Hand-over after the visit to a maker of rack servers

They need a 2.5-inch hard drive with a dual-port SAS plug, for databases that run day and night. Plan for 2,000,000 a year.

**Fit.** SFF-8201 in its 15 mm form: 69.85 ±0.25 mm wide, 100.45 mm long and 15 mm high at most. The carrier holds the drive by M3 threads 14 and 90.6 mm from the plug end: four in the bottom face, 61.72 mm apart across the drive, and four in the sides, 3 mm from the bottom face.

**Plug.** SFF-8482: 15 power contacts and 7 for the first port at 1.27 mm pitch, 7 for the second port at 0.8 mm. The tongue is 1.23 mm thick, with its middle 3.5 mm from the bottom face and 4.8 mm off centre, and its root 9.4 mm ahead of the first threads. Power contacts carry up to 1.5 A each. Signal pairs run at 6 Gb/s and 100 ±15 ohm. Drives are swapped live.

**Targets**
- Capacity: at least 800 GB.
- Average wait for the disk to come round: 3.5 ms at most.
- Mass: 200 g at most.
- The server supplies 5 V and 12 V, and blows 0.5 l/s of air at 5 to 55 °C past each drive. That air may warm by 15 °C at most.

**Handling**
- Power can vanish at any moment. The recorded surfaces must come to no harm.
- Technicians squeeze running drives. A 40 N push on the lid must not make it touch anything that moves.
- Neighbouring drives shake the rack, and ours must stay on its tracks.
- Drives travel by air. Pressure must even out, and dust must stay out.

**Our side.** We are a precision drive maker with a clean room. We have no etching line for foil, and we buy heads, disks and chips.

# The design

## What the numbers ask for

- **Heat.** Air is thinnest at 55 °C, with 1.08 kg/m³. There 0.5 l/s warming by 15 °C carries 0.0005 × 1.08 × 1005 × 15 = 8.1 W. I budget 8 W: 4 W for the spindle, 1.3 W for the controller, 0.3 W for the preamplifier, and the rest for seeking and regulators.
- **Speed.** Half a turn in 3.5 ms needs at least 8,600 rpm.
- **Width.** A 65 mm disk leaves 2.4 mm a side for air gap and wall. The shroud's radius is 33 mm, so the gap is 0.36 to 0.5 mm along its draft, and the wall is about 1.3 mm at the rim.

Heights below are measured from the outer face of the label on the lid. The bottom face is at 14.8 mm.

## Main choices

| Question | Taken | Rejected |
|---|---|---|
| Disks | three of 300 GB: 900 GB | two: 600 GB. A fourth would end at 10.4 mm, and the floor is at 10.3 |
| Speed | 10,000 rpm: 3.0 ms | 7,200 rpm: 4.2 ms |
| Board's parts | facing the base | facing out, a 1.2 mm chip on the board's 13.9 mm face reaches 15.1 |
| Spindle shaft | fixed, screwed to the lid | turning, which leaves the lid unpropped over the disks |
| Heads at rest | on a ramp beside the disks | on the disks, where they drag as the disks stop |

## Fitting heads between disks

The disks are 0.8 mm thick at 2.5 mm pitch, so 1.7 mm is free between them. A 0.6 mm arm leaves 0.55 mm on each side. That holds the swage plate (0.15), beam (0.05), dimple (0.05), flexure (0.05), slider (0.23) and the beam's slight rise (0.02).

The pivot is 38.6 mm from the spindle and the heads are 30 mm from the pivot. A 36° swing takes them from a radius of 33.8 mm, off the disk, to 15.3 mm.

A straight shake turns the arms only if they are out of balance. One arm is therefore 1.2 mm thick beyond the hub, to offset the coil. I estimate 0.4 g mm left over.

## The coil motor takes the board's corner

Yokes of 2 and 2.5 mm, two 2 mm magnets, a 2 mm coil and two 0.3 mm gaps add up to 11.1 mm. Starting at 2.1 mm, they end at 13.2, well past the 10.3 mm floor under the board. The base rises there into a deck, and the board is cut away round it. A damping patch seals the deck's two screws.

Elsewhere the 0.8 mm board lies over a tray. The controller squeezes a 0.6 mm silicone pad to 0.4 mm, so its heat goes into the casting.

## A lid that gets squeezed

The lid is 0.5 mm stainless steel. Unpropped over a 33 mm radius, its stiffness is D = 193,000 × 0.5³ / 10.9 = 2,210 N mm. At 40 N it sinks Fr²/(16πD) = 0.39 mm with a clamped rim, and about 1 mm with a rim free to tilt. The clamp's screw heads are only 0.7 mm below.

Screws into the fixed spindle shaft and the pivot prop it. I then estimate 0.22 mm at most, against 0.35 mm to the nearest arm.

Six rim screws squeeze the gasket from 1.29 to 0.9 mm, which is 30%. A filtered 1 mm hole evens out the pressure.

## When power vanishes

The coasting spindle is to generate the current that swings the arms out; the circuit for it isn't in the model yet. Tabs on the suspensions climb slotted ramp fingers, and ribs roof them against shock. A steel pin in the coil holder, drawn between two small magnets, holds the arms there. Rubber stops end the swing both ways.

## Plug

Long blades reach 0.5 mm further than short ones, so grounds and the three precharge contacts touch first. Power blades are 0.5 mm thick: 1.5 A / (0.8 × 0.5) = 3.75 A/mm² at the tail. Signal blades are 0.25 mm thick, for the impedance of their pairs. The housing's tabs stand in the board's notches, and the two front board screws clamp its ears to the base.

## Pieces and processes

| Piece | Material | Process and what it asks |
|---|---|---|
| Base | aluminium A380 | die-cast, electrocoated, seats milled; 3° draft in the plug's recesses, where the die halves shut on each other |
| Cover | stainless 304 | pressed and pierced; one thickness, shallow forms |
| Cover and feed gaskets | EPDM | moulded, the cover's in place on it |
| Labels, patch, pivot seal, insulator | PET | die-cut; round corners |
| Thermal pad | silicone | die-cut |
| Board | FR4 | six layers |
| Plug housing, coil holder | PPS-GF40 | injection-moulded; the holder round coil, pin and comb |
| Ramp | acetal | injection-moulded; one slide forms fingers and slots |
| Blades; header pins | brass C260; phosphor bronze | progressive die, plated; one thickness a kind |
| Spacers | aluminium 6061-T6 | turned from tube |
| Comb | aluminium 6061-T6 | sawn from extrusion, bored, slit |
| Disk clamp, suspensions, flexures | spring steel 301 | stamped, the foil too, as we cannot etch it |
| Swage plates, flex bracket | stainless 304 | stamped |
| Yokes | steel DC01 | blanked, nickel-plated |
| Stop posts | steel C10C | cold-headed, knurled |
| Crash stops | FKM | cut from tube |

Bought: spindle motor, pivot cartridge, disks, heads, magnets, coil, flex circuit with preamplifier and feed-through, controller, filters, balance and latch pins, the ramp's bush, and M1.6 screws in two lengths.

## Order of assembly

1. Bond the motor into the base. Stack disks and spacers, clamp and balance them.
2. Screw in the base yoke. Slide the ramp over the disks and screw it down.
3. Build the head stack aside, lower it in, and put the heads on the ramp.
4. Add the cover yoke with its posts and stops, then the feed-through and the filter.
5. Close the lid. Stick on label, pivot seal, patch, insulator and thermal pad.
6. Solder the plug to the board, and screw the board on.

## Check against the brief

| Target | Verdict |
|---|---|
| Width, length | met as drawn: 69.85 mm (69.85 ±0.25) and 100.3 mm (100.45 at most); coat and casting tolerance must share the 0.15 mm left in length |
| Height 15 mm | not shown: 14.8 mm drawn, plus up to 0.13 for the lid's bow (10% of 1.29) and a few hundredths of coat; the tolerances of casting and lid have to be added up before release |
| Threads, plug positions | met, as the standards give them: threads at 14 and 90.6 mm, 61.72 apart, the side ones 3 mm up; tongue 3.5 mm up, 4.8 off centre, its root 9.4 ahead of the first threads |
| 1.5 A a contact | to be tested for warming |
| 100 ±15 ohm, 6 Gb/s | to be tested; estimate 96 ohm on the board |
| Live swapping | to be tested; grounds lead the short contacts by 0.5 mm |
| 5 V and 12 V | to be tested: 5 V is to feed the preamplifier, 12 V the rest; regulators and drivers are not drawn |
| 800 GB | met: 900 GB |
| 3.5 ms | met: 3.0 ms |
| 200 g | met: 176 g |
| Air warms 15 °C at most | to be tested; 14.7 °C at the budgeted 8 W, in air of 55 °C |
| 5 to 55 °C | to be tested |
| Power loss | to be tested, once the circuit is drawn |
| 40 N on the lid | to be tested; about 0.13 mm should remain |
| Shaking | to be tested |
| Clean, pressure even | to be tested for leaks |
| 2,000,000 a year | not costed |
| Running day and night | not shown; the life of spindle and pivot bearings has to be worked out |

Weak spots that stay open:
- The lid bows between its screws, where the gasket is squeezed by only about 20%. If it leaks there, the lid needs more screws or a stiffer flange.
- The deck is 0.6 mm thick under its two screw heads. Its stress from their preload is still to be calculated.
- The latch's hold, about 11 N mm, is an estimate. We must ask the buyer which shock it has to withstand.

design.py (build123d, millimetres) builds the pieces and their assembly, and ends with product, the parts list, where each made piece names the folder of its shop programs. Its other words: bodies: what moves as one, the first standing still; joins: how the copies of a body hold; joints: a tree, each at 0 in the pose drawn; stops: copies that meet at the end of a range; cables: drawn only; order: each copy with the way it comes from, and how far; show: about six seconds of the product at work; bends: pressed aside as the other moves; part_of: the larger machine; yearly: how many are made in a year; spec: the ratings, loads, sizes and flows of such a product; turn: leaves its place by turning; tools: tool points with their payload. Part 1 of 2:

FILE: design.py
"""2.5-inch SAS hard drive, 15 mm, 10,000 rpm. It lies on its cover: board up, plug at y = 0, heads parked."""
from functools import cache
from math import atan2, cos, degrees, hypot, radians, sin, tan

from build123d import *


def polar(radius, angle, centre=(0, 0)):
    return centre[0] + radius * cos(radians(angle)), centre[1] + radius * sin(radians(angle))


def mirrored(half):
    """A closed row of corners from its +x half."""
    return half + [(-x, *rest) for x, *rest in reversed(half)]


def flanked(half):
    """A closed row of corners from its +y half."""
    return half + [(x, -y) for x, y in reversed(half)]


def square(width, length, radius, centre=(0, 0)):
    return [(centre[0] + i * width / 2, centre[1] + j * length / 2, radius) for i, j in ((-1, -1), (1, -1), (1, 1), (-1, 1))]


# Envelope and mounting threads: SFF-8201
WIDTH, LENGTH, HEIGHT = 69.85, 100, 14.8  # 15 is the most, with the coat and the cover's bow over its gasket
MOUNT_X, MOUNT_Y, SIDE_Z = 61.72 / 2, (14, 90.6), HEIGHT - 3
MOUNTS = [(side * MOUNT_X, y) for side in (-1, 1) for y in MOUNT_Y]
MOUNT_R, MOUNT_MOUTH, MOUNT_DEPTH, SIDE_DEPTH = 3, 3.8, 4.5, 4
M3, M3_PITCH, M3_RUN_OUT = 3, 0.5, 0.8

# Screws: M1.6 with a flat six-lobe head
SCREW, PITCH, CLEAR, HEAD_D, HEAD_H, SHORT, LONG = 1.6, 0.35, 1.8, 3.4, 0.6, 3, 5
TAP_DEPTH, BOARD_TAP, EAR_TAP, PILLAR_TAP, RUN_OUT, BOSS_R, LAND_R = 3.1, 2.8, 3.6, 4.1, 0.6, 2.1, 2

# Base: levels from the cover side up, then places
LAND_Z, RIM_Z, RELIEF_Z, LEDGE_Z, PARTING_Z, SOCKET_Z, STEP_Z, TRAY_Z, DECK_Z = 1.6, 2.5, 3.1, 8, 9, 9, 9.3, 11.5, 14.5
FLOOR_Z, WELL_Z, BROW_Z, MOUNT_END_Z, STUB_Z, POCKET_Z, PILLAR_Z, BRACKET_Z, EAR_Z = 10.3, 13.2, 8.3, 8.3, 8.8, 6.8, 4.1, 6.5, 11.9
SIDE_X, RAIL_X, CORNER_R, WALL, FOOT_R, DRAFT, CORE_DRAFT, TRAY_DRAFT = 34.4, 33, 2.5, 1.4, 0.5, 1, 1.5, 8
SPINDLE, PIVOT = (0, 36.7), (-7.7, 74.5)
SHROUD_R, MOTOR_Z, MOTOR_SEAT_R, MOTOR_BORE, MOTOR_BOSS_R, MOTOR_TOP = 33, 10, 11.5, 8, 4.9, HEIGHT - 0.3
TERMINAL, TERMINAL_D = polar(8.5, 180, SPINDLE), 4
PIVOT_PAD_Z, PIVOT_SEAT_Z, PIVOT_SEAT_D, PIVOT_HEAD_Z, PIVOT_HEAD_D = 9.8, 10.2, 5, 11.2, 4
SEAL_Z, SEAL_D = 11.9, 8.5
FEED, FEED_SIZE = (16.6, 89.6), (6.4, 9)
BOARD_SCREWS = [(-32, 7.6), (32, 7.6), (-13.2, 44.6), (FEED[0] - 7.2, FEED[1]), (FEED[0] + 7.2, FEED[1])]
COVER_SCREWS = mirrored([(28.5, 4), (31.6, 55.7), (30, 96.7)])
YOKE_SCREWS = [(-29.3, 64.3), (3.6, 94.8)]
DECK_SCREWS, DECK_HEAD_Z, DECK_HEAD_D = [(-24.3, 64.2), (-4.8, 94)], 13.8, 3.8  # they hold the base yoke, sealed by the patch
BRACKET_SCREWS = [(FEED[0] - 7.2, FEED[1] - 4.8), (FEED[0] + 7.2, FEED[1] + 4.8)]
DUCT_R, DUCT_W, DUCT_HALF, SCOOP_LEAN, FILTER_ANGLE, FILTER = 36.2, 3.4, 12, 45, 226, (4.8, 1.4, POCKET_Z - RIM_Z)
FRONT_NOTCH = [(-3.9, 0), (-2.4, 1), (2.4, 1), (3.9, 0)]
BODY = [(-SIDE_X, 0, CORNER_R), *FRONT_NOTCH, (SIDE_X, 0, CORNER_R), (SIDE_X, LENGTH, CORNER_R), (-SIDE_X, LENGTH, 1)]
DECK_EDGE = [(-23.1, 58.2, 1), (-18.8, 62.1, 10), (-14.8, 64.1, 0.6), (-14.8, 76.7, 1), (-11, 80.5, 1), (1.7, 80.5, 1.5)]
TRAY = [(-38, -3), (38, -3), (38, MOUNT_Y[0]), (RAIL_X, MOUNT_Y[0]), (RAIL_X, MOUNT_Y[1]), (38, MOUNT_Y[1]), (38, 103),
        (DECK_EDGE[-1][0], 103), *DECK_EDGE[::-1], (-RAIL_X, DECK_EDGE[0][1], 0.8), (-RAIL_X, MOUNT_Y[0]), (-38, MOUNT_Y[0])]
# Recesses for the plug, open to the front: x from, x to, y to, floor
RECESSES = [(-31.8, 27.9, 8.2, STEP_Z), (27, 31, 5.5, 9.8), (-31.8, -28.8, 5.5, LEDGE_Z), (-17.6, 27, 2, LEDGE_Z),
            (-17.6, -13, 5.5, LEDGE_Z), (13, 27, 5.5, LEDGE_Z), (-14, 14, 4.8, SOCKET_Z), (16.6, 18.8, 1.7, 3.7)]
RECESS_DRAFT = 3  # the die's halves shut on each other along these walls
BROW_Y = RECESSES[0][2] + WALL
PLUG_GATE, GATE_WELL, GATE_WELL_Z = (24.8, 4.2), (2.6, 1.8), LEDGE_Z - 0.6  # room for the gate's vestige under the plug's foot
# Side pads: y from, y to, z from, z to
SIDE_PADS = [(16.5, 23, RIM_Z, 10), (81.5, 88.5, RIM_Z, 10)]
# Reliefs in the rim: x from, x to, y from, y to
RELIEFS = [(31.3, 36, -1, 4.5), (22.3, 27.5, -1, 1), (33.6, 36, 4.5, 9.5), (33.9, 36, 52.8, 58.4), (32.4, 36, 92.5, 101)]

# Cover, and the line that its gasket follows
COVER_T, COVER_EDGE, CROWN_Z, CROWN_SLOPE, CROWN_INSET, DIMPLE_R, FOIL = 0.5, 0.2, 0.1, 50, 1, 2.1, 0.1
COVER = mirrored([(2.4, 1.5, 1), (3.9, 0.5, 1), (31.1, 0.5, 0.5), (31.1, 4.7, 1), (34.2, 4.7, 0.5), (34.2, 52.2, 0.5), (33.6, 53, 0.5),
                  (33.6, 58.2, 0.5), (34.2, 59, 0.5), (34.2, 92.3, 0.5), (32.3, 92.3, 1), (32.3, 99.7, 1.5)])
COVER[2:2] = [(19, 0.5, 0.5), (19.6, 1.5, 0.5), (23.6, 1.5, 1), (24.8, 0.5, 1)]  # a notch in the front edge
SEAL_X, SEAL_LAND = 33.65, 1.2
SEAL_REAR = [(SEAL_X, 49.7, 4), (28.8, 54.55, 2), (28.8, 56.85, 2), (SEAL_X, 61.7, 4), (SEAL_X, 88.9, 5), (23.45, 99.1, 5)]
SEAL_LINE = mirrored([(22.7, 2.4, 5), (SEAL_X, 13.35, 5), *SEAL_REAR])
CROWN = mirrored([(SEAL_X, SPINDLE[1] - SEAL_X, SHROUD_R), *SEAL_REAR])  # it follows the platters, so the flange roofs the duct
BEAD_W, BEAD_H, BEAD_TAPER, BREATHER, BREATHER_D = 0.9, (RIM_Z - LAND_Z) / 0.7, 4, (21, 76), 1
COVER_LABEL, LABEL_VENT_D = mirrored([(25, 9, 20), (25, 93, 3)]), 3  # it seals the screws of pivot and spindle

# Disk stack
DISKS, DISK_D, DISK_BORE, DISK_T, DISK_Z, SPACER_T, SPACER_D = 3, 65, 20, 0.8, 2.1, 1.7, 23.5
DISK_PITCH = DISK_T + SPACER_T
DISK_LEVELS = [DISK_Z + i * DISK_PITCH for i in range(DISKS)]
HUB_Z, SHAFT_D, CLAMP_T, CLAMP_BORE, CLAMP_PCD, CLAMP_SCREWS = 2.3, 4, 0.4, 6.4, 11, 6
CLAMP_WAVE, CLAMP_CREST, CLAMP_SET = (7.6, 9.2, 10.6), 0.4, 0.12
CLAMP_HOLES, BALANCE_HOLES = ([polar(CLAMP_PCD / 2, 360 / CLAMP_SCREWS * (i + start)) for i in range(CLAMP_SCREWS)] for start in (0, 0.5))
WEIGHT_D, WEIGHT_L = 1.5, 2
SPACER_BORE, EDGE = DISK_BORE + 0.05, 0.15
FLANGE_Z = DISK_LEVELS[-1] + DISK_T
MOTOR_PINS = [polar(1.2, 45 + 90 * i, TERMINAL) for i in range(4)]

# Actuator, drawn about the pivot with the arms along +x
PARK, SWING, SLEEVE_Z, SLEEVE_FLANGE = -21, 36, LAND_Z + 0.3, (9.5, 0.4)
ARM_T, HUB_R, PIVOT_D, SWAGE_X, SWAGE_D, TIP_X, BALANCE_T = 0.6, 5.5, 8, 18.5, 2, 21.7, 0.6
ARM_LEVELS = [DISK_Z - (SPACER_T + ARM_T) / 2 + i * DISK_PITCH for i in range(DISKS + 1)]
COMB_Z, COMB_H = ARM_LEVELS[0], DISKS * DISK_PITCH + ARM_T
ARM = [(0, -HUB_R), (9, -3.2, 20), (17.5, -2, 5), (TIP_X, -2, 1), (TIP_X, 2, 1), (17.5, 2, 5), (10.5, 3.2, 5), (7, HUB_R, 2), (0, HUB_R)]
DOVETAIL = [(-5, 1), (-6.9, 2.2, 0.4), (-6.9, -2.2, 0.4), (-5, -1)]
TANG_T, SHEATH_T, SHEATH = 1, 3, square(4.8, 6.4, 0.5, (-5.3, 0))
PLATE_T, COLLAR_H, BEAM_T, BEND_X, HEAD_X, TAB_X, BEAM_SET, PRELOAD = 0.15, 0.28, 0.05, 22.5, 30, 32.6, 0.15, 6
COLLAR_D, LOOSE_COLLAR_D = SWAGE_D + 0.02, SWAGE_D - 0.04
PLATE = square(5.2, 4, 0.4, (SWAGE_X + 0.6, 0))
LIP_LINE, LIP_R, LIP_ANGLE, LIP_L = [(23.6, 1.25), (30.4, 0.5)], 0.2, 50, 0.12
BEAM, HINGE_WINDOW = [(20, 1.05), (20.2, 1.25), *LIP_LINE, (30.7, 0.25), (TAB_X, 0.25)], square(1.2, 1.4, 0.2, (BEND_X, 0))
DIMPLE_D, DIMPLE_H, FLEXURE_T, SLIDER = 0.06, 0.05, 0.05, (0.85, 0.7, 0.23)
FLEXURE, FLEXURE_SLOT = [(25.5, 0.5), (25.7, 0.7), (30.8, 0.7), (31, 0.5)], [(27.6, 0.6), (30.7, 0.6), (30.7, 0.35), (29.4, 0.35)]
TAB_STEP, FLEXURE_STEP = (30.8, 31.5, -0.15), (26.7, 27.3, DIMPLE_H)  # x from, x to, rise toward the platter
PREAMP_L, FLEX_T = 6.4, 0.3

# Ramp, drawn like the parked actuator
FINGER_X, RAMP_WALL, RAMP_SLOT, RAMP_WAY = 31.9, (33.1, 34.5), (0.5, 0.15), 1.5  # the slot's gap: to the platter's rim, to its faces
TRACK = [(-3.1, 0.36), (-1.7, 0.7), (-1.1, 0.7), (-0.5, 0.55), (1.2, 0.55), (2.2, 0.1)]  # y and height over the platter: nose, crest, rest, lead-in
LIMITER_Y, LIMITER_H = (-0.3, 0.6), 0.72
RAMP_PEG, RAMP_EYE, RAMP_PEG_D, RAMP_PEG_H, RAMP_BUSH_D = (37.5, -0.8), (37.5, 4.5), 1.5, 1, 2.8
RAMP_SEAT_Z, RAMP_SEAT_R, LUG_R, LUG_T = 5, 2, 2.3, 1.5
RAMP_SCREW, RAMP_STOP = (polar(y, PARK + 90, polar(x, PARK, PIVOT)) for x, y in (RAMP_EYE, RAMP_PEG))
RAMP_START = polar(RAMP_WAY, PARK + 90, RAMP_STOP)

# Voice-coil motor
BASE_YOKE_T, COVER_YOKE_T, MAGNET_T, COIL_T, AIR_GAP, COIL_HALF, COIL_BAND, COIL_RIM = 2.5, 2, 2, 2, 0.3, 27, 2.6, 1.2
BASE_YOKE_Z, COIL_Z = WELL_Z - BASE_YOKE_T, PILLAR_Z + MAGNET_T + AIR_GAP
TANG_Z, MAGNET_LEVELS = COIL_Z - COMB_Z + (COIL_T - TANG_T) / 2, (BASE_YOKE_Z - MAGNET_T, PILLAR_Z)
COIL = [(*polar(8.8, 180 - COIL_HALF), 3), (*polar(21.5, 180 - COIL_HALF), 3), (-21.7, 0, 12),
        (*polar(21.5, 180 + COIL_HALF), 3), (*polar(8.8, 180 + COIL_HALF), 3)]
MAGNET_R, MAGNET_HALF, MAGNET_ANGLE = (11, 18.8), COIL_HALF + SWING / 2, 180 + PARK - SWING / 2
POST_D, TIGHT_HOLE, FREE_HOLE, SPIGOT_H, STOP_D, STOP_REACH = 3, 2.4, 2.6, 1.6, 4.6, 14.5
POST_H, SPIGOT_D = BASE_YOKE_Z - PILLAR_Z, TIGHT_HOLE + 0.06  # knurled and pressed into the cover yoke, the posts bear the magnets' pull
POST = [(0, -SPIGOT_H), (SPIGOT_D / 2 - 0.2, -SPIGOT_H), (SPIGOT_D / 2, 0.2 - SPIGOT_H), (SPIGOT_D / 2, 0), (POST_D / 2, 0)]
POST += [(r, POST_H - z) for r, z in POST[::-1]]
STOP_BORE, STOP_H, STOP_OFF = POST_D - 0.4, POST_H - 0.4, COIL_RIM + STOP_D / 2
POSTS = [polar(hypot(STOP_REACH, STOP_OFF), MAGNET_ANGLE + side * (MAGNET_HALF + degrees(atan2(STOP_OFF, STOP_REACH))), PIVOT) for side in (1, -1)]
LATCH_R, LATCH_ANGLE, LATCH_LEAD, LATCH_PIN_D = 22.5, 207, 3, 1.2  # the pin stays clear of the main field; its magnets lie past the stop
BASE_YOKE = [(-26.6, 61.6, 1.5), (-23, 61.6, 2), (-17, 66.7, 2), (-17, 77.6, 3), (-11.9, 82.7, 3), (-0.8, 82.7, 2), (-0.8, 97.2, 2),
             (-19.1, 97.2, 5), (-31.6, 84.7, 5), (-31.6, 67.1, 1.5), (-26.6, 67.1, 2.5)]
COVER_YOKE = [(-21.5, 63.5, 2), (-14.1, 69.5, 2), (-14.1, 77.2, 3), (-8.6, 82.7, 3), (-0.8, 82.7, 2), (-0.8, 89, 2), (6.7, 92.5, 2), (6.7, 97.9, 2),
              (-20.6, 97.9, 5), (-32.4, 86.1, 5), (-32.4, 62.6, 2), (-29.5, 60.8, 2)]
YOKE_HOLE = 2.1

# Feed-through and the bracket that presses it on its gasket
FEED_PINS = [(FEED[0] + x, FEED[1] + (i - 3.5)) for x in (-2.3, 2.3) for i in range(8)]
GASKET_W, GASKET_H = 1, 1.2
FEED_SEAT_Z, FEED_FLANGE = FLOOR_Z - 0.75 * GASKET_H, (9.6, 12.2)
BRACKET_T = 0.8
BRACKET = [(FEED[0] + x, FEED[1] + y, 2) for x, y in [(-9.4, -7), (4, -7), (9.4, 1), (9.4, 7), (-4, 7), (-9.4, -1)]]

# Board
BOARD_Z, BOARD_T, BOARD_FRONT, BOARD_HOLE = 13.1, 0.8, 6.4, 10.8
BOARD_TOP = BOARD_Z + BOARD_T
NOTCHES = [(-16.7, -12.5, 8.9), (-5.7, -3.7, 7.4), (4.5, 6.5, 7.4)]  # x from, x to, y to: with the two at the ends, they place the plug
BOARD = [(-34.3, 1.8, 1), (-30.7, 1.8, 0.5), (-30.7, 5.2, 0.5), (-28.1, 8, 0.5), (-25.2, 8, 0.5), (-25.2, BOARD_FRONT, 0.3),
         *[corner for a, b, y in NOTCHES for corner in ((a, BOARD_FRONT, 0.3), (a, y, 0.5), (b, y, 0.5), (b, BOARD_FRONT, 0.3))],
         (22.2, BOARD_FRONT, 0.3), (22.2, 8.3, 0.5), (27.8, 8.3, 0.5), (27.8, 2, 0.5),
         (34.3, 2, 1), (34.3, 10.6, 0.5), (27.5, 10.6, 3.3), (27.5, 17.4, 3.3), (32.4, 17.4, 0.8), (32.4, 87.2, 0.8), (27.5, 87.2, 3.3),
         (27.5, 94, 3.3), (34.1, 94, 0.5), (34.1, 99.4, 1), (17, 99.4, 0.5), (17, 95.3, 0.9), (15, 95.3, 0.9), (15, 99.4, 0.5),
         (4.1, 99.4, 1), (4.1, 83.4, 0.5), (2.7, 82.8, 0.5), (1.4, 80.1, 1.5), (-3.8, 80.1, 1), (-12, 69.8, 1), (-12, 60.3, 1),
         (-18.7, 55, 1), (-23.8, 55, 0.5), (-24.6, 57.5, 0.8), (-32.4, 57.5, 1), (-32.4, 17.4, 0.8), (-27.5, 17.4, 3.3),
         (-27.5, 10.6, 3.3), (-34.3, 10.6, 0.5)]
TOOLING, TOOLING_D, PEG_D = [(-30, 21.4), (26.1, 84.9), (8.2, 96.1), (24, 96.1)], 1.9, 2.2
BOARD_HOLES = [(SPINDLE, BOARD_HOLE), (FEED, PEG_D + 0.2), *[(place, TOOLING_D) for place in TOOLING]]
CHIP, CHIP_W, CHIP_H, PAD_T = (17, 51), 13, 1.2, 0.6
THERMAL_PAD = square(CHIP_W - 1, CHIP_W - 1, 1)
INSULATOR = [(-31, 19, 2), (31, 19, 2), (31, 79, 2), (0, 79, 2), (0, 68, 2), (-11, 62, 2), (-18, 54, 2), (-31, 54, 2)]
INSULATOR_WINDOWS = [[(-16.5, 41, 2), (-9, 30.7, 2), (6, 30.7, 3), (6, 42.7, 3), (-10.5, 48, 2), (-16.5, 48, 2)],
                     square(CHIP_W + 1, CHIP_W + 1, 1, CHIP)]
CODE_LABEL, CODE_AT = square(6.2, 6.2, 1.2), (5.3, 19.2)
PATCH_T = 0.2
PATCH = [(-31.8, 58.8, 3.5), (-25.8, 58.8, 3), (-17.7, 66.1, 3), (-17.7, 77.9, 3), (-9.1, 86.7, 3), (0.9, 86.7, 3.5), (0.9, 98.5, 3.5),
         (-29.1, 98.5, 2), (-29.1, 93.8, 1), (-27.4, 92, 2.5), (-27.4, 88.6, 2.5), (-31.8, 86.4, 1.5)]
PATCH_WINDOW = [(-28.4, 67.2, 2), (-21, 67.2, 2), (-21, 79.8, 5), (-10.3, 89.9, 2), (-10.3, 93.4, 1.8), (-17.4, 93.4, 2), (-28.4, 82.7, 2)]

# Plug: SFF-8482, placed to SFF-8223. The blades of port B lie under the key
TONGUE_X, TONGUE_W, TONGUE_Z, TONGUE_T, TONGUE_L = 4.8, 33.43, HEIGHT - 3.5, 1.23, 4.9
PLUG_TOP, PLUG_WALL, PLUG_BACK, PLUG_DRAFT, PLUG_PLAY = HEIGHT - 0.3, MOUNT_Y[0] - 9.4, BOARD_FRONT - 0.1, 0.5, 0.1
PLUG_FRONT, FOOT_Z, WALL_Z = PLUG_WALL - TONGUE_L, LEDGE_Z + PLUG_PLAY, STEP_Z + 0.2
BLADE_PITCH, BLADE_W, PORT_B_PITCH, PORT_B_W, BARB = 1.27, 0.84, 0.8, 0.5, 0.04
POWER_T, SIGNAL_T = 0.5, 0.25
LONG_TIP, SHORT_TIP, JOGGLE_Y, JOGGLE_R, JOGGLE_ANGLE, TAIL_Y = PLUG_WALL - 4.4, PLUG_WALL - 3.9, 6.6, 0.75, 45, 10.6
TOE_SHARE, TOE_ANGLE, TOE_L, TOE_ROOM = 0.7, 15, 0.55, 0.2
FIRST_BLADE = TONGUE_X - 12.5 * BLADE_PITCH
KEY_X, KEY_W, KEY_TOP = FIRST_BLADE + 8.5 * BLADE_PITCH, 4.9, TONGUE_Z + 1.7
KEY_POCKET, KEY_FLOOR = (KEY_X - 1.6, KEY_X + 1.6, PLUG_FRONT + 1, PLUG_WALL - 0.6), TONGUE_Z + 0.8
POWER = {f"P{i + 1}": FIRST_BLADE + (11 + i) * BLADE_PITCH for i in range(15)}
PORT_A = {f"S{i + 1}": FIRST_BLADE + i * BLADE_PITCH for i in range(7)}
PORT_B = {f"S{i + 8}": KEY_X + (i - 3) * PORT_B_PITCH for i in range(7)}
MATES_FIRST = "S1 S4 S7 S8 S11 S14 P3 P4 P5 P6 P7 P10 P12 P13".split()
# Kinds of blade: width, width of the tail, thickness, level of the underside
POWER_BLADE = (BLADE_W, 0.8, POWER_T, TONGUE_Z + TONGUE_T / 2 - POWER_T)
PORT_A_BLADE = (BLADE_W, 0.62, SIGNAL_T, TONGUE_Z + TONGUE_T / 2 - SIGNAL_T)
PORT_B_BLADE = (PORT_B_W, 0.37, SIGNAL_T, TONGUE_Z - TONGUE_T / 2)
PIN_W, PIN_X = 0.5, [-24 + 2 * i for i in range(4)]
PIN = mirrored([(0.15, 0), (PIN_W / 2, 0.4), (PIN_W / 2, PLUG_WALL + 0.2), (PIN_W / 2 + BARB, PLUG_BACK - 0.4),
                (PIN_W / 2 + BARB, PLUG_BACK - 0.2), (PIN_W / 2, PLUG_BACK), (PIN_W / 2, TAIL_Y)])
# The housing's end blocks as seen from the front (x, z), with a guide channel in each
LEFT_BLOCK = [(-30.6, FOOT_Z), (-29.2, FOOT_Z), (-29.2, 10.3), (-16.6, 10.3), (-16.6, FOOT_Z), (-13.8, FOOT_Z), (-13.8, PLUG_TOP), (-30.6, PLUG_TOP)]
RIGHT_BLOCK = [(23.4, FOOT_Z), (26.2, FOOT_Z), (26.2, 10.1), (30.4, 10.1), (30.4, 12.8), (27.7, 12.8), (27.7, PLUG_TOP), (23.4, PLUG_TOP)]
CHANNELS, CHANNEL_Z = [(TONGUE_X + side * 18.3, TONGUE_X + side * 20.7) for side in (-1, 1)], (TONGUE_Z - 1.1, TONGUE_Z + 1.4)
CHANNEL_END, SOCKET_END = PLUG_WALL + 2.4, 7.9  # the receptacle's guide posts run on behind the wall

PLUG_POCKETS = [(-28.4, -26, 12.9, 13.7), (-29.7, -26, 11.2, 12.1), (-25.1, -16.8, 11.6, 13.8), (-22.7, -19.3, 10, 12)]
PLUG_TABS = [[(-29.5, PLUG_BACK), (-25.3, PLUG_BACK), (-25.3, 7.9, 0.4), (-28, 7.9, 0.4)],
             *[[(a + PLUG_PLAY, PLUG_BACK), (b - PLUG_PLAY, PLUG_BACK), (b - PLUG_PLAY, y - PLUG_PLAY, 0.4), (a + PLUG_PLAY, y - PLUG_PLAY, 0.4)]
               for a, b, y in [*NOTCHES, (22.2, 27.8, 8.3)]]]
EAR_X, EAR_Y = (25.5, 33.2), (PLUG_WALL, 9.7)  # the board's two front screws clamp these ears to the base

ON_Z = (Align.CENTER, Align.CENTER, Align.MIN)


def level(z):
    return Plane.XY.offset(z)


def on_level(piece, z):
    return piece.edges().filter_by_position(Axis.Z, z - 0.01, z + 0.01)


def across(y):
    """The plane at y, drawn in (x, z); it faces the front."""
    return Plane.XZ.offset(-y)


def outline(corners):
    """A face from its corners: (x, y), or (x, y, radius) where one is rounded."""
    face = Face(Wire.make_polygon([c[:2] for c in corners]))
    face = face if face.normal_at().Z > 0 else Face(Wire.make_polygon([c[:2] for c in corners[::-1]]))
    for x, y, radius in (c for c in corners if len(c) > 2):
        face = face.fillet_2d(radius, [face.vertices().sort_by_distance((x, y, 0))[0]])
    return face


def span(x0, x1, y0, y1):
    return outline([(x0, y0), (x1, y0), (x1, y1), (x0, y1)])


def bosses(places, radius, z0, z1, mode=Mode.ADD):
    """Round bosses that narrow from z0 to their face at z1."""
    with BuildSketch(level(z0)) as feet:
        with Locations(*places):
            Circle(radius + abs(z1 - z0) * tan(radians(2 * CORE_DRAFT)))
    extrude(feet.sketch, z1 - z0, taper=2 * CORE_DRAFT, mode=mode)


def tapped(places, z, way, depth=TAP_DEPTH):
    """Blind M1.6 threads from level z, upward (way 1) or downward (-1)."""
    for d, deep in ((SCREW, depth), (SCREW - PITCH, depth + RUN_OUT)):
        with Locations(*[(x, y, z + way * deep / 2) for x, y in places]):
            Cylinder(d / 2, deep, mode=Mode.SUBTRACT)


def flat(corners, thickness, holes=(), d=0, windows=()):
    """A piece of even thickness on z = 0."""
    with BuildPart() as piece:
        with BuildSketch():
            add(outline(corners))
            for window in windows:
                add(outline(window), mode=Mode.SUBTRACT)
            for hole in holes:
                with Locations(hole):
                    Circle(d / 2, mode=Mode.SUBTRACT)
        extrude(amount=thickness)
    return piece.part


def ring(outside, bore, height):
    with BuildPart() as piece:
        Cylinder(outside / 2, height, align=ON_Z)
        if bore:
            Hole(bore / 2)
    return piece.part


def foil(half, thickness, step, window):
    """A leaf along x, with a window and one shallow step."""
    x0, x1, rise = step
    section = [(0, 0), (x0, 0), (x1, rise), (2 * x1, rise)]
    with BuildPart() as leaf:
        extrude(Plane.XZ * outline(section + [(x, z + thickness) for x, z in section[::-1]]), 2, both=True)
        add(Pos(0, 0, -1) * flat(flanked(half), 2, windows=[window]), mode=Mode.INTERSECT)
    return leaf.part


def slot(start, end, width):
    with BuildSketch() as shape:
        SlotArc(Edge.make_line(start, end), width)
    return shape.sketch


def duct_arc(radius, angle=FILTER_ANGLE):
    return Edge.make_three_point_arc(*[polar(radius, angle + k * DUCT_HALF, SPINDLE) for k in (-1, 0, 1)])


def make_chamber():
    """The room inside the base: shroud, actuator bay, and the well under the deck."""
    with BuildPart() as chamber:
        with BuildSketch(level(RIM_Z)):
            add(outline(SEAL_LINE))
            offset(amount=-0.8)
            add(span(-SIDE_X, SIDE_X, 0, COVER_SCREWS[1][1]), mode=Mode.SUBTRACT)
            with Locations(SPINDLE):
                Circle(SHROUD_R)
        extrude(amount=WELL_Z - RIM_Z, taper=CORE_DRAFT)
        with BuildSketch(level(WELL_Z)):  # floor under the board
            add(outline(TRAY))
            offset(amount=WALL)
            add(span(-38, 38, 0, DECK_EDGE[0][1]))
            add(span(RAIL_X - 5, 38, 0, LENGTH))
        extrude(amount=FLOOR_Z - WELL_Z, taper=CORE_DRAFT, mode=Mode.SUBTRACT)
        fillet(on_level(chamber, FLOOR_Z) + on_level(chamber, WELL_Z), FOOT_R)
        with BuildSketch(level(FLOOR_Z)):  # brow under the plug
            add(span(-30, 30, 0, BROW_Y))
        extrude(amount=BROW_Z - FLOOR_Z, taper=TRAY_DRAFT, mode=Mode.SUBTRACT)
        bosses([SPINDLE], MOTOR_SEAT_R, FLOOR_Z, MOTOR_Z, Mode.SUBTRACT)
        bosses([PIVOT], 3.6, FLOOR_Z, PIVOT_PAD_Z, Mode.SUBTRACT)
        bosses(BOARD_SCREWS[2:], 1.8, FLOOR_Z, STUB_Z, Mode.SUBTRACT)
        bosses(BRACKET_SCREWS, 1.9, FLOOR_Z, BRACKET_Z, Mode.SUBTRACT)
        bosses(MOUNTS[1::2], MOUNT_R, WELL_Z, MOUNT_END_Z, Mode.SUBTRACT)
        with BuildSketch(level(WELL_Z)):  # pillars for the yoke, tied to the walls
            for (x, y), (dx, dy) in zip(YOKE_SCREWS, [(-5, 0), (0, 5)]):
                SlotCenterPoint((x + dx, y + dy), (x, y), 2 * BOSS_R + 0.2)
        extrude(amount=PILLAR_Z - WELL_Z, taper=CORE_DRAFT, mode=Mode.SUBTRACT)
        (x, y0), y1, r = RAMP_PEG, RAMP_EYE[1], RAMP_SEAT_R + 0.4  # a shelf for the ramp, with its seat
        shelf = outline([(x - r, y0 - r, r), (x + 9, y0 - r), (x + 9, y1 + r), (x - r, y1 + r, r)])
        extrude(at(PIVOT, WELL_Z, PARK) * shelf, RAMP_SEAT_Z + 0.3 - WELL_Z, taper=CORE_DRAFT, mode=Mode.SUBTRACT)
        extrude(level(RAMP_SEAT_Z) * slot(RAMP_STOP, RAMP_SCREW, 2 * RAMP_SEAT_R), 1, dir=(0, 0, 1), mode=Mode.SUBTRACT)
        with BuildSketch(level(RIM_Z)):  # a pocket in each front corner; the left one is the filter's duct, with a scoop at each end
            for angle in (FILTER_ANGLE, 540 - FILTER_ANGLE):
                SlotArc(duct_arc(DUCT_R, angle), DUCT_W)
            for side in (-1, 1):
                end = FILTER_ANGLE + side * DUCT_HALF
                mouth = polar(DUCT_R, end, SPINDLE)
                add(slot(mouth, polar(7, end + 180 - side * SCOOP_LEAN, mouth), DUCT_W - 1))
            with Locations(polar(DUCT_R + 0.2, FILTER_ANGLE, SPINDLE)):
                Rectangle(*FILTER[:2], FILTER_ANGLE)
        extrude(amount=POCKET_Z - RIM_Z, taper=CORE_DRAFT)
    return chamber.part


def make_recess(x0, x1, y, z):
    """Its sizes hold at the parting."""
    lean = (DECK_Z - PARTING_Z) * tan(radians(RECESS_DRAFT))
    with BuildPart() as recess:
        extrude(level(DECK_Z) * span(x0 - lean, x1 + lean, -12, y + lean), z - DECK_Z, taper=RECESS_DRAFT)
    return recess.part


@cache
def make_casting():
    """The base before it is drilled."""
    with BuildPart() as base:
        body = level(PARTING_Z) * outline(BODY)
        extrude(body, DECK_Z - PARTING_Z, taper=DRAFT)
        extrude(body, RIM_Z - PARTING_Z, taper=DRAFT)
        with BuildPart(mode=Mode.SUBTRACT) as tray:  # for the board, round its bosses
            extrude(level(DECK_Z) * outline(TRAY), TRAY_Z - DECK_Z, taper=TRAY_DRAFT)
            fillet(on_level(tray, TRAY_Z), FOOT_R)
            bosses(BOARD_SCREWS[2:], BOSS_R, TRAY_Z, BOARD_Z, Mode.SUBTRACT)
            bosses([PIVOT], SEAL_D / 2 + 0.6, TRAY_Z, SEAL_Z, Mode.SUBTRACT)
            for recess in RECESSES:
                add(make_recess(*recess))
            with BuildSketch(level(LEDGE_Z)):
                for x, y in BOARD_SCREWS[:2]:
                    SlotCenterPoint((1.1 * x, y), (x, y), 2 * BOSS_R + 0.3)
                add(span(-36, -31.9, -1, BOARD_SCREWS[0][1]))
            extrude(amount=BOARD_Z - PLUG_PLAY - LEDGE_Z, taper=CORE_DRAFT, mode=Mode.SUBTRACT)
            for side in (-1, 1):  # seats for the plug's ears
                extrude(level(DECK_Z) * span(side * EAR_X[0], side * (EAR_X[1] + 0.25), EAR_Y[0] - 0.3, EAR_Y[1] + 0.4), EAR_Z - DECK_Z, taper=CORE_DRAFT)
        extrude(level(LEDGE_Z) * outline(square(*GATE_WELL, 0.6, PLUG_GATE)), GATE_WELL_Z - LEDGE_Z, taper=TRAY_DRAFT, mode=Mode.SUBTRACT)
        fillet(on_level(base, DECK_Z), 0.3)
        bosses([SPINDLE], MOTOR_BOSS_R, TRAY_Z, MOTOR_TOP)
        with BuildSketch(level(PARTING_Z)):  # mounting bosses, which stand out at the sides
            for x, y in MOUNTS:
                with Locations((x, y)):
                    Circle(MOUNT_R)
                add(span(x, x / MOUNT_X * WIDTH / 2, y - MOUNT_R, y + MOUNT_R))
        extrude(amount=HEIGHT - PARTING_Z, taper=DRAFT)
        fillet(on_level(base, HEIGHT), 0.2)
        for side in (-1, 1):
            for y0, y1, z0, z1 in SIDE_PADS:
                for z in (z0, z1):
                    extrude(level(PARTING_Z) * span(side * RAIL_X, side * WIDTH / 2, y0, y1), z - PARTING_Z, taper=DRAFT)
            for x0, x1, y0, y1 in RELIEFS:
                extrude(level(RIM_Z) * span(side * x0, side * x1, y0, y1), RELIEF_Z - RIM_Z, taper=TRAY_DRAFT, mode=Mode.SUBTRACT)
        add(make_chamber(), mode=Mode.SUBTRACT)
        bosses(COVER_SCREWS, LAND_R, RIM_Z, LAND_Z)
        extrude(level(TRAY_Z) * outline(square(*FEED_SIZE, 1, FEED)), FLOOR_Z - TRAY_Z, mode=Mode.SUBTRACT)
    return base.part


def make_base():
    with BuildPart() as base:
        add(make_casting())
        with Locations(*[(x, y, HEIGHT) for x, y in MOUNTS]):  # M3, SFF-8201
            CounterSinkHole(M3 / 2, MOUNT_MOUTH / 2, MOUNT_DEPTH, 90)
            Hole((M3 - M3_PITCH) / 2, MOUNT_DEPTH + M3_RUN_OUT)
        with Locations(*[Plane((x / MOUNT_X * WIDTH / 2, y, SIDE_Z), z_dir=(x, 0, 0)) for x, y in MOUNTS]):
            CounterSinkHole(M3 / 2, MOUNT_MOUTH / 2, SIDE_DEPTH, 90)
            Hole((M3 - M3_PITCH) / 2, SIDE_DEPTH + M3_RUN_OUT)
        for place, d in ((SPINDLE, MOTOR_BORE), (TERMINAL, TERMINAL_D), *[(place, CLEAR) for place in (PIVOT, *DECK_SCREWS)]):
            with Locations(place):
                Hole(d / 2)
        with Locations((*PIVOT, PIVOT_PAD_Z)):
            Hole(PIVOT_SEAT_D / 2, PIVOT_SEAT_Z - PIVOT_PAD_Z)
        with Locations((*PIVOT, SEAL_Z)):
            Hole(PIVOT_HEAD_D / 2, SEAL_Z - PIVOT_HEAD_Z)
        with Locations(*[(*place, DECK_Z) for place in DECK_SCREWS]):
            Hole(DECK_HEAD_D / 2, DECK_Z - DECK_HEAD_Z)
        extrude(level(RAMP_SEAT_Z) * slot(RAMP_STOP, RAMP_START, RAMP_PEG_D), RAMP_PEG_H + 0.2, dir=(0, 0, 1), mode=Mode.SUBTRACT)
        tapped(BOARD_SCREWS[:2], EAR_Z, -1, EAR_TAP)
        tapped(BOARD_SCREWS[2:], BOARD_Z, -1, BOARD_TAP)
        tapped(COVER_SCREWS, LAND_Z, 1)
        tapped(BRACKET_SCREWS, BRACKET_Z, 1)
        tapped(YOKE_SCREWS, PILLAR_Z, 1, PILLAR_TAP)
        tapped([RAMP_SCREW], RAMP_SEAT_Z, 1, PILLAR_TAP)
    return base.part


def make_cover_form(depth):
    """All that lies on the inner side of the cover's outer face (depth 0) or of its inner face (depth COVER_T)."""
    rim, drop, slope = LAND_Z - COVER_T + depth, LAND_Z - COVER_T - CROWN_Z, radians(CROWN_SLOPE)
    shift = (COVER_T - depth) * tan(radians(90 - CROWN_SLOPE) / 2)
    with BuildPart() as form:
        extrude(level(rim) * span(-WIDTH, WIDTH, -20, LENGTH + 20), 10)
        with BuildSketch(level(rim)):
            add(outline(CROWN))
            offset(amount=shift - CROWN_INSET)
        extrude(amount=-drop, taper=CROWN_SLOPE)
        with Locations((*PIVOT, rim - drop), (*SPINDLE, rim - drop)):
            Cone(DIMPLE_R + drop * tan(slope) + depth * 0.4, DIMPLE_R + depth * 0.4, drop, align=ON_Z, mode=Mode.SUBTRACT)
        for z, radius in ((rim - drop, 1.2 - depth), (rim, 0.7 + depth)):
            fillet(on_level(form, z).filter_by_position(Axis.X, -SIDE_X, SIDE_X).filter_by_position(Axis.Y, 0, LENGTH), radius)
    return form.part


def make_cover():
    with BuildPart() as cover:
        extrude(outline(COVER), LAND_Z)
        add(make_cover_form(0), mode=Mode.INTERSECT)
        add(make_cover_form(COVER_T), mode=Mode.SUBTRACT)
        flange = cover.faces().filter_by(Plane.XY).sort_by(lambda face: face.bounding_box().size.Y)[-2:]
        fillet([edge for face in flange for edge in face.outer_wire().edges()], COVER_EDGE)
        with Locations(*COVER_SCREWS, PIVOT, SPINDLE):
            Hole(CLEAR / 2)
        with Locations(BREATHER):
            Hole(BREATHER_D / 2)
    return cover.part


def make_cover_gasket():
    """At its free height; it is squeezed by 30% at the screws and 20% between them. A branch closes the filter's duct: along its inner wall, and across the pad."""
    line, wall = outline(SEAL_LINE), (SHROUD_R + DUCT_R - DUCT_W / 2) / 2
    with BuildPart() as gasket:
        extrude(offset(line, BEAD_W / 2, mode=Mode.PRIVATE), BEAD_H, taper=BEAD_TAPER)
        extrude(offset(line, -BEAD_W / 2, mode=Mode.PRIVATE), BEAD_H, taper=-BEAD_TAPER, mode=Mode.SUBTRACT)
        with BuildSketch():
            SlotArc(duct_arc(wall), BEAD_W)
        extrude(amount=BEAD_H, taper=BEAD_TAPER)
        extrude(slot(polar(wall + 0.1, FILTER_ANGLE, SPINDLE), polar(DUCT_R + 4, FILTER_ANGLE, SPINDLE), BEAD_W), BEAD_H, dir=(0, 0, 1), taper=BEAD_TAPER)
    return gasket.part


def make_feed_gasket():
    """At its free height; it is squeezed by a quarter."""
    with BuildPart() as gasket:
        with BuildSketch():
            line = outline(square(FEED_SIZE[0] + 1.8, FEED_SIZE[1] + 1.8, 1.5))
            offset(line, GASKET_W / 2)
            offset(line, -GASKET_W / 2, mode=Mode.SUBTRACT)
        extrude(amount=GASKET_H)
        fillet(gasket.edges().group_by(Axis.Z)[-1], 0.3)
    return gasket.part


def make_cover_label():
    return flat(COVER_LABEL, FOIL, [BREATHER], LABEL_VENT_D)


def make_code_label():
    return flat(CODE_LABEL, FOIL)


def make_damper_patch():
    return flat(PATCH, PATCH_T, windows=[PATCH_WINDOW])


def make_pivot_seal():
    return ring(SEAL_D, 0, FOIL)


def make_insulator():
    return flat(INSULATOR, FOIL, windows=INSULATOR_WINDOWS)


def make_thermal_pad():
    return flat(THERMAL_PAD, PAD_T)


def make_board():
    """It is built with its parts on top, and turned over in the drive."""
    with BuildPart() as board:
        add(flat(BOARD, BOARD_T, BOARD_SCREWS, CLEAR))
        for place, d in BOARD_HOLES:
            with Locations(place):
                Hole(d / 2)
        mirror(about=Plane.YZ, mode=Mode.REPLACE)
    return board.part


def blade_nose(width, tip):
    return [(TOE_SHARE * width / 2, tip), (TOE_SHARE * width / 2, tip + 0.6), (width / 2, tip + 0.8)]


@cache
def make_blade_slots():
    with BuildPart() as slots:
        for row, (width, _, thickness, z) in ((POWER, POWER_BLADE), (PORT_A, PORT_A_BLADE), (PORT_B, PORT_B_BLADE)):
            floor, way = (z, 1) if z > TONGUE_Z else (z + thickness, -1)
            for name, x in row.items():
                nose = blade_nose(width, (LONG_TIP if name in MATES_FIRST else SHORT_TIP) - 0.1)
                for half, depth in ((nose, thickness + 0.04), (nose[:1], -TOE_ROOM)):
                    extrude(at((x, 0), floor) * outline(mirrored([*half, (half[-1][0], PLUG_BACK)])), way * depth)
    return slots.part


def make_ear_slots(z0, z1):
    with BuildPart() as slots:
        for x, y in BOARD_SCREWS[:2]:
            extrude(level(z0) * slot((x, y), (1.1 * x, y), CLEAR), z1 - z0, dir=(0, 0, 1))
    return slots.part

def make_plug_housing():
    with BuildPart() as plug:
        with BuildSketch(across(PLUG_WALL)):
            add(outline(LEFT_BLOCK))
            add(outline(RIGHT_BLOCK))
            for channel in CHANNELS:
                add(span(*channel, *CHANNEL_Z), mode=Mode.SUBTRACT)
        extrude(amount=TONGUE_L, taper=PLUG_DRAFT)
        mouths = plug.edges().filter_by_position(Axis.Y, PLUG_FRONT - 0.01, PLUG_FRONT + 0.01).filter_by(Axis.X)
        mouths = mouths.filter_by_position(Axis.Z, CHANNEL_Z[0] - 0.1, CHANNEL_Z[1] + 0.1)
        chamfer([e for e in mouths if -16 < e.center().X < 25], 0.5)
        left, right = LEFT_BLOCK[0][0], RIGHT_BLOCK[-2][0]
        wall = [(left, PLUG_WALL), (right, PLUG_WALL), (right, PLUG_BACK), PLUG_TABS[0][0], (left, PLUG_WALL + 0.5)]
        extrude(level(WALL_Z) * outline(wall), PLUG_TOP - WALL_Z)
        for tab in PLUG_TABS:  # they stand in the board's notches
            extrude(level(BOARD_Z) * outline(tab), PLUG_TOP - BOARD_Z)
        for tab, channel in zip((PLUG_TABS[1], PLUG_TABS[-1]), CHANNELS):
            extrude(level(WALL_Z) * span(tab[0][0], tab[1][0], PLUG_BACK, SOCKET_END), BOARD_Z - WALL_Z)
            extrude(across(PLUG_WALL) * span(*channel, *CHANNEL_Z), PLUG_WALL - CHANNEL_END, mode=Mode.SUBTRACT)
        for side in (-1, 1):
            extrude(level(EAR_Z) * span(side * EAR_X[0], side * EAR_X[1], *EAR_Y), BOARD_Z - EAR_Z)
        add(make_ear_slots(EAR_Z, BOARD_Z), mode=Mode.SUBTRACT)
        spare = TONGUE_L * tan(radians(PLUG_DRAFT))  # the tongue has its standard size halfway along its draft
        with BuildSketch(across(PLUG_WALL)):
            with Locations((TONGUE_X, TONGUE_Z)):
                Rectangle(TONGUE_W + spare, TONGUE_T + spare)
            add(span(KEY_X - KEY_W / 2, KEY_X + KEY_W / 2, TONGUE_Z, KEY_TOP))
        extrude(amount=TONGUE_L, taper=PLUG_DRAFT)
        chamfer(plug.faces().filter_by(Plane.XZ).sort_by_distance((TONGUE_X, PLUG_FRONT, TONGUE_Z))[0].edges(), 0.3)
        for pocket in PLUG_POCKETS:
            extrude(across(PLUG_FRONT) * span(*pocket), 0.2 - TONGUE_L, taper=PLUG_DRAFT, mode=Mode.SUBTRACT)
        extrude(level(KEY_TOP) * span(*KEY_POCKET), KEY_FLOOR - KEY_TOP, mode=Mode.SUBTRACT)
        add(make_blade_slots(), mode=Mode.SUBTRACT)
        with Locations(*[(x, PLUG_WALL, BOARD_Z - PIN_W) for x in PIN_X]):
            Box(PIN_W, TONGUE_L, PIN_W, align=ON_Z, mode=Mode.SUBTRACT)
    return plug.part


def joggle(thickness, z):
    """Angle and straight length of the step that takes a blade at level z up to the board."""
    angle, rise, radius = JOGGLE_ANGLE, BOARD_Z - thickness - z, JOGGLE_R + thickness / 2
    return angle, (rise - 2 * radius * (1 - cos(radians(angle)))) / sin(radians(angle))


def blade_outline(width, tail, tip, end):
    return mirrored([*blade_nose(width, tip), (width / 2, PLUG_WALL + 0.2), (width / 2 + BARB, PLUG_BACK - 0.4), (width / 2 + BARB, PLUG_BACK - 0.2),
                     (tail / 2, PLUG_BACK + 0.2), (tail / 2, end)])


def toe_angle(z):
    return TOE_ANGLE if z > TONGUE_Z else -TOE_ANGLE


def toe_run(thickness):
    return 2 * thickness * sin(radians(TOE_ANGLE)) + TOE_L * cos(radians(TOE_ANGLE))


def blade(tip, width, tail, thickness, z):
    angle, straight = joggle(thickness, z)
    radius = JOGGLE_R + thickness / 2
    with BuildPart() as contact:
        with BuildSketch(Plane.YZ):
            with BuildLine():
                run = Line((tip + toe_run(thickness), z + thickness / 2), (JOGGLE_Y, z + thickness / 2))
                dive = JernArc(run @ 0, (-1, 0), 1.5 * thickness, toe_angle(z))
                PolarLine(dive @ 1, TOE_L, 180 + toe_angle(z))
                up = JernArc(run @ 1, run % 1, radius, angle)
                slope = PolarLine(up @ 1, straight, angle)
                over = JernArc(slope @ 1, slope % 1, radius, -angle)
                Line(over @ 1, (TAIL_Y, (over @ 1).Y))
            trace(line_width=thickness)
        extrude(amount=width, both=True)
        extrude(outline(blade_outline(width, tail, tip - 0.01, TAIL_Y)), HEIGHT, mode=Mode.INTERSECT)
    return contact.part


def make_long_blade():
    return blade(LONG_TIP, *POWER_BLADE)


def make_short_blade():
    return blade(SHORT_TIP, *POWER_BLADE)


def make_long_port_a_blade():
    return blade(LONG_TIP, *PORT_A_BLADE)


def make_short_port_a_blade():
    return blade(SHORT_TIP, *PORT_A_BLADE)


def make_long_port_b_blade():
    return blade(LONG_TIP, *PORT_B_BLADE)


def make_short_port_b_blade():
    return blade(SHORT_TIP, *PORT_B_BLADE)


def make_header_pin():
    return flat(PIN, PIN_W)


def make_spacer():
    with BuildPart() as spacer:
        add(ring(SPACER_D, SPACER_BORE, SPACER_T))
        chamfer(spacer.edges().filter_by(GeomType.CIRCLE), EDGE)
    return spacer.part


def clamp_section(z):
    rim = z + DISK_Z - HUB_Z + CLAMP_SET
    return [(0, z), *zip(CLAMP_WAVE, (z, z - CLAMP_CREST, rim)), (SPACER_D / 2, rim)]


def make_disk_clamp():
    with BuildPart() as clamp:
        with BuildSketch(Plane.XZ):
            add(outline(clamp_section(0) + clamp_section(CLAMP_T)[::-1]))
        revolve(axis=Axis.Z)
        Hole(CLAMP_BORE / 2)
        with Locations(*CLAMP_HOLES, *BALANCE_HOLES):
            Hole(CLEAR / 2)
    return clamp.part


def comb_section():
    with BuildSketch() as section:
        Circle(HUB_R)
        add(outline(DOVETAIL))
    return section.sketch


@cache
def make_comb():
    """The arms balance the coil about the pivot; for this, the one next to the base is thicker beyond the hub."""
    with BuildPart() as comb:
        extrude(comb_section(), COMB_H)
        for z, way in ((TANG_Z, -1), (TANG_Z + TANG_T, 1)):
            extrude(level(z) * span(-2 * HUB_R, -HUB_R, -HUB_R, HUB_R), way * COMB_H, mode=Mode.SUBTRACT)
        for z in ARM_LEVELS:
            extrude(level(z - COMB_Z) * outline(ARM), ARM_T)
        with BuildSketch(level(COMB_H)):
            add(outline(ARM))
            add(span(-HUB_R, HUB_R, -HUB_R, HUB_R), mode=Mode.SUBTRACT)
        extrude(amount=BALANCE_T)
        for x, d in ((0, PIVOT_D), (SWAGE_X, SWAGE_D)):
            with Locations((x, 0)):
                Hole(d / 2)
    return comb.part


def make_coil():
    with BuildPart() as coil:
        with BuildSketch():
            add(outline(COIL))
            offset(outline(COIL), -COIL_BAND, mode=Mode.SUBTRACT)
        extrude(amount=COIL_T)
    return coil.part


def make_coil_holder():
    with BuildPart() as holder:
        with BuildSketch():
            offset(outline(COIL), COIL_RIM)
            add(outline([(-2.5, 3.2), (-4.6, 5.7, 1), (-10.5, 5.7), (-10.5, -5.7), (-4.6, -5.7, 1), (-2.5, -3.2)]))
            SlotCenterPoint(polar(LATCH_R - 2, LATCH_ANGLE - 6), polar(LATCH_R, LATCH_ANGLE), 3.5)
            add(outline(COIL), mode=Mode.SUBTRACT)
            with Locations(polar(LATCH_R, LATCH_ANGLE)):
                Circle(LATCH_PIN_D / 2, mode=Mode.SUBTRACT)
        extrude(amount=COIL_T)
        extrude(level((COIL_T - SHEATH_T) / 2) * outline(SHEATH), SHEATH_T)
        Hole(HUB_R)
        add(Pos(0, 0, COMB_Z - COIL_Z) * make_comb(), mode=Mode.SUBTRACT)
    return holder.part


def make_swage_plate(collar=COLLAR_D):
    """The collar is drawn as it is once a ball has swaged it out into the arm's hole."""
    with BuildPart() as plate:
        add(flat(PLATE, PLATE_T))
        with Locations((SWAGE_X, 0, -COLLAR_H)):
            Cylinder(collar / 2, COLLAR_H, align=ON_Z)
            Hole((collar - PLATE_T) / 2)
    return plate.part


def make_suspension():
    """As it lies when the head flies. The hinge presses the dimple on the flexure with 20 mN; two lips stiffen the beam, which ends in the lift tab."""
    start, along = Vector(LIP_LINE[0]), Vector(LIP_LINE[1]) - Vector(LIP_LINE[0])
    with BuildPart() as beam:
        add(foil(BEAM, BEAM_T, TAB_STEP, HINGE_WINDOW))
        with BuildSketch(Plane(start, (-along.Y, along.X, 0), along)):
            with BuildLine():
                arc = JernArc((0, BEAM_T / 2), (1, 0), LIP_R + BEAM_T / 2, -LIP_ANGLE)
                PolarLine(arc @ 1, LIP_L, -LIP_ANGLE)
            trace(line_width=BEAM_T)
        mirror(extrude(amount=along.length), about=Plane.XZ)
        for z, mode in ((BEAM_T, Mode.ADD), (0, Mode.SUBTRACT)):
            with Locations((HEAD_X, 0, z)):
                Cone(DIMPLE_D / 2 + DIMPLE_H + z / 2, DIMPLE_D / 2, DIMPLE_H, align=ON_Z, mode=mode)
        outer = split(bisect_by=Plane.YZ.offset(BEND_X), mode=Mode.PRIVATE)
        split(bisect_by=Plane.YZ.offset(BEND_X), keep=Keep.BOTTOM)
        add(HINGE * outer)
    return beam.part


def make_flexure():
    """The gimbal: two outriggers carry a tongue, on which the slider pitches and rolls about the dimple."""
    return foil(FLEXURE, FLEXURE_T, FLEXURE_STEP, flanked(FLEXURE_SLOT))


def make_ramp():
    """A slotted finger straddles each platter's rim and lifts the tabs of its two heads. Ribs roof the parked tabs against shock."""
    middles, finger = [z + DISK_T / 2 for z in DISK_LEVELS], [(y, DISK_T / 2 + h) for y, h in TRACK]
    ribs, rib_t = [z + ARM_T / 2 for z in ARM_LEVELS], SPACER_T - 2 * LIMITER_H
    front = Plane.YZ.offset(RAMP_WALL[0])
    with BuildPart() as ramp:
        extrude(front * span(TRACK[0][0], RAMP_EYE[1], ribs[0] - rib_t / 2, ribs[-1] + rib_t / 2), RAMP_WALL[1] - RAMP_WALL[0])
        for z in ribs:
            extrude(front * span(*LIMITER_Y, z - rib_t / 2, z + rib_t / 2), FINGER_X - RAMP_WALL[0])
        for z in middles:
            extrude(front * Pos(0, z) * outline(flanked(finger)), FINGER_X - RAMP_WALL[0])
            with Locations(ARM_FRAME.inverse() * at(SPINDLE, z)):
                Cylinder(DISK_D / 2 + RAMP_SLOT[0], DISK_T + 2 * RAMP_SLOT[1], mode=Mode.SUBTRACT)
        with BuildSketch(level(RAMP_SEAT_Z - LUG_T)):
            add(slot(RAMP_PEG, RAMP_EYE, 2 * LUG_R))
            add(outline([(RAMP_WALL[1], RAMP_PEG[1] - 1), (RAMP_PEG[0], RAMP_PEG[1] - LUG_R), RAMP_EYE, (RAMP_WALL[1], RAMP_EYE[1])]))
            with Locations(RAMP_EYE):
                Circle(RAMP_BUSH_D / 2 - 0.02, mode=Mode.SUBTRACT)
        extrude(amount=LUG_T)
        with Locations((*RAMP_PEG, RAMP_SEAT_Z)):
            Cylinder(RAMP_PEG_D / 2 - 0.025, RAMP_PEG_H, align=ON_Z)
    return ramp.part


def make_base_yoke():
    with BuildPart() as yoke:
        add(flat(BASE_YOKE, BASE_YOKE_T, POSTS, FREE_HOLE))
        with Locations(*DECK_SCREWS):  # M1.6
            Hole(SCREW / 2)
    return yoke.part


def make_cover_yoke():
    with BuildPart() as yoke:
        add(flat(COVER_YOKE, COVER_YOKE_T, POSTS, TIGHT_HOLE))
        with Locations(*YOKE_SCREWS):
            Hole(YOKE_HOLE / 2)
    return yoke.part


def make_stop_post():
    with BuildPart() as post:
        with BuildSketch(Plane.XZ):
            add(outline(POST))
        revolve(axis=Axis.Z)
    return post.part


def make_crash_stop():
    return ring(STOP_D, STOP_BORE, STOP_H)


def make_flex_bracket():
    return flat(BRACKET, BRACKET_T, BRACKET_SCREWS, CLEAR)


# Bought units


def make_screw(length):
    with BuildPart() as screw:
        Cylinder(HEAD_D / 2, HEAD_H, align=ON_Z)
        fillet(screw.edges().sort_by(Axis.Z)[-1], 0.2)
        with Locations((0, 0, -length)):
            Cylinder(SCREW / 2, length, align=ON_Z)
        with BuildSketch(level(HEAD_H)):
            Circle(0.7)
            with PolarLocations(0.75, 6):
                Circle(0.25, mode=Mode.SUBTRACT)
        extrude(amount=-0.5, mode=Mode.SUBTRACT)
    return screw.part


def make_motor_stator():
    """The fixed shaft, which is screwed to the cover; stator plate, the cup that is bonded in the base, and four sprung terminals, potted airtight."""
    section = [(0, LAND_Z), (SHAFT_D / 2, LAND_Z), (SHAFT_D / 2, 6.8), (8, 6.8), (8, FLANGE_Z + 1.2), (MOTOR_SEAT_R - 0.3, FLANGE_Z + 1.2),
               (MOTOR_SEAT_R - 0.3, MOTOR_Z), (MOTOR_BORE / 2 - 0.01, MOTOR_Z),
               (MOTOR_BORE / 2 - 0.01, MOTOR_TOP), (3.6, MOTOR_TOP), (3.4, MOTOR_TOP - 0.2), (3.4, 13.5), (1.4, 13.5), (1.2, 13.9), (0.7, 13.9), (0, 13.3)]
    with BuildPart() as stator:
        with BuildSketch(Plane.XZ):
            add(outline(section))
        revolve(axis=Axis.Z)
        tapped([(0, 0)], LAND_Z, 1)
        with Locations((-SPINDLE[0], -SPINDLE[1], MOTOR_Z)):
            with Locations(TERMINAL):
                Cylinder(TERMINAL_D / 2 - 0.05, 2.4, align=ON_Z)
            with Locations(*MOTOR_PINS):
                Cylinder(0.3, BOARD_Z - MOTOR_Z, align=ON_Z)
    return stator.part
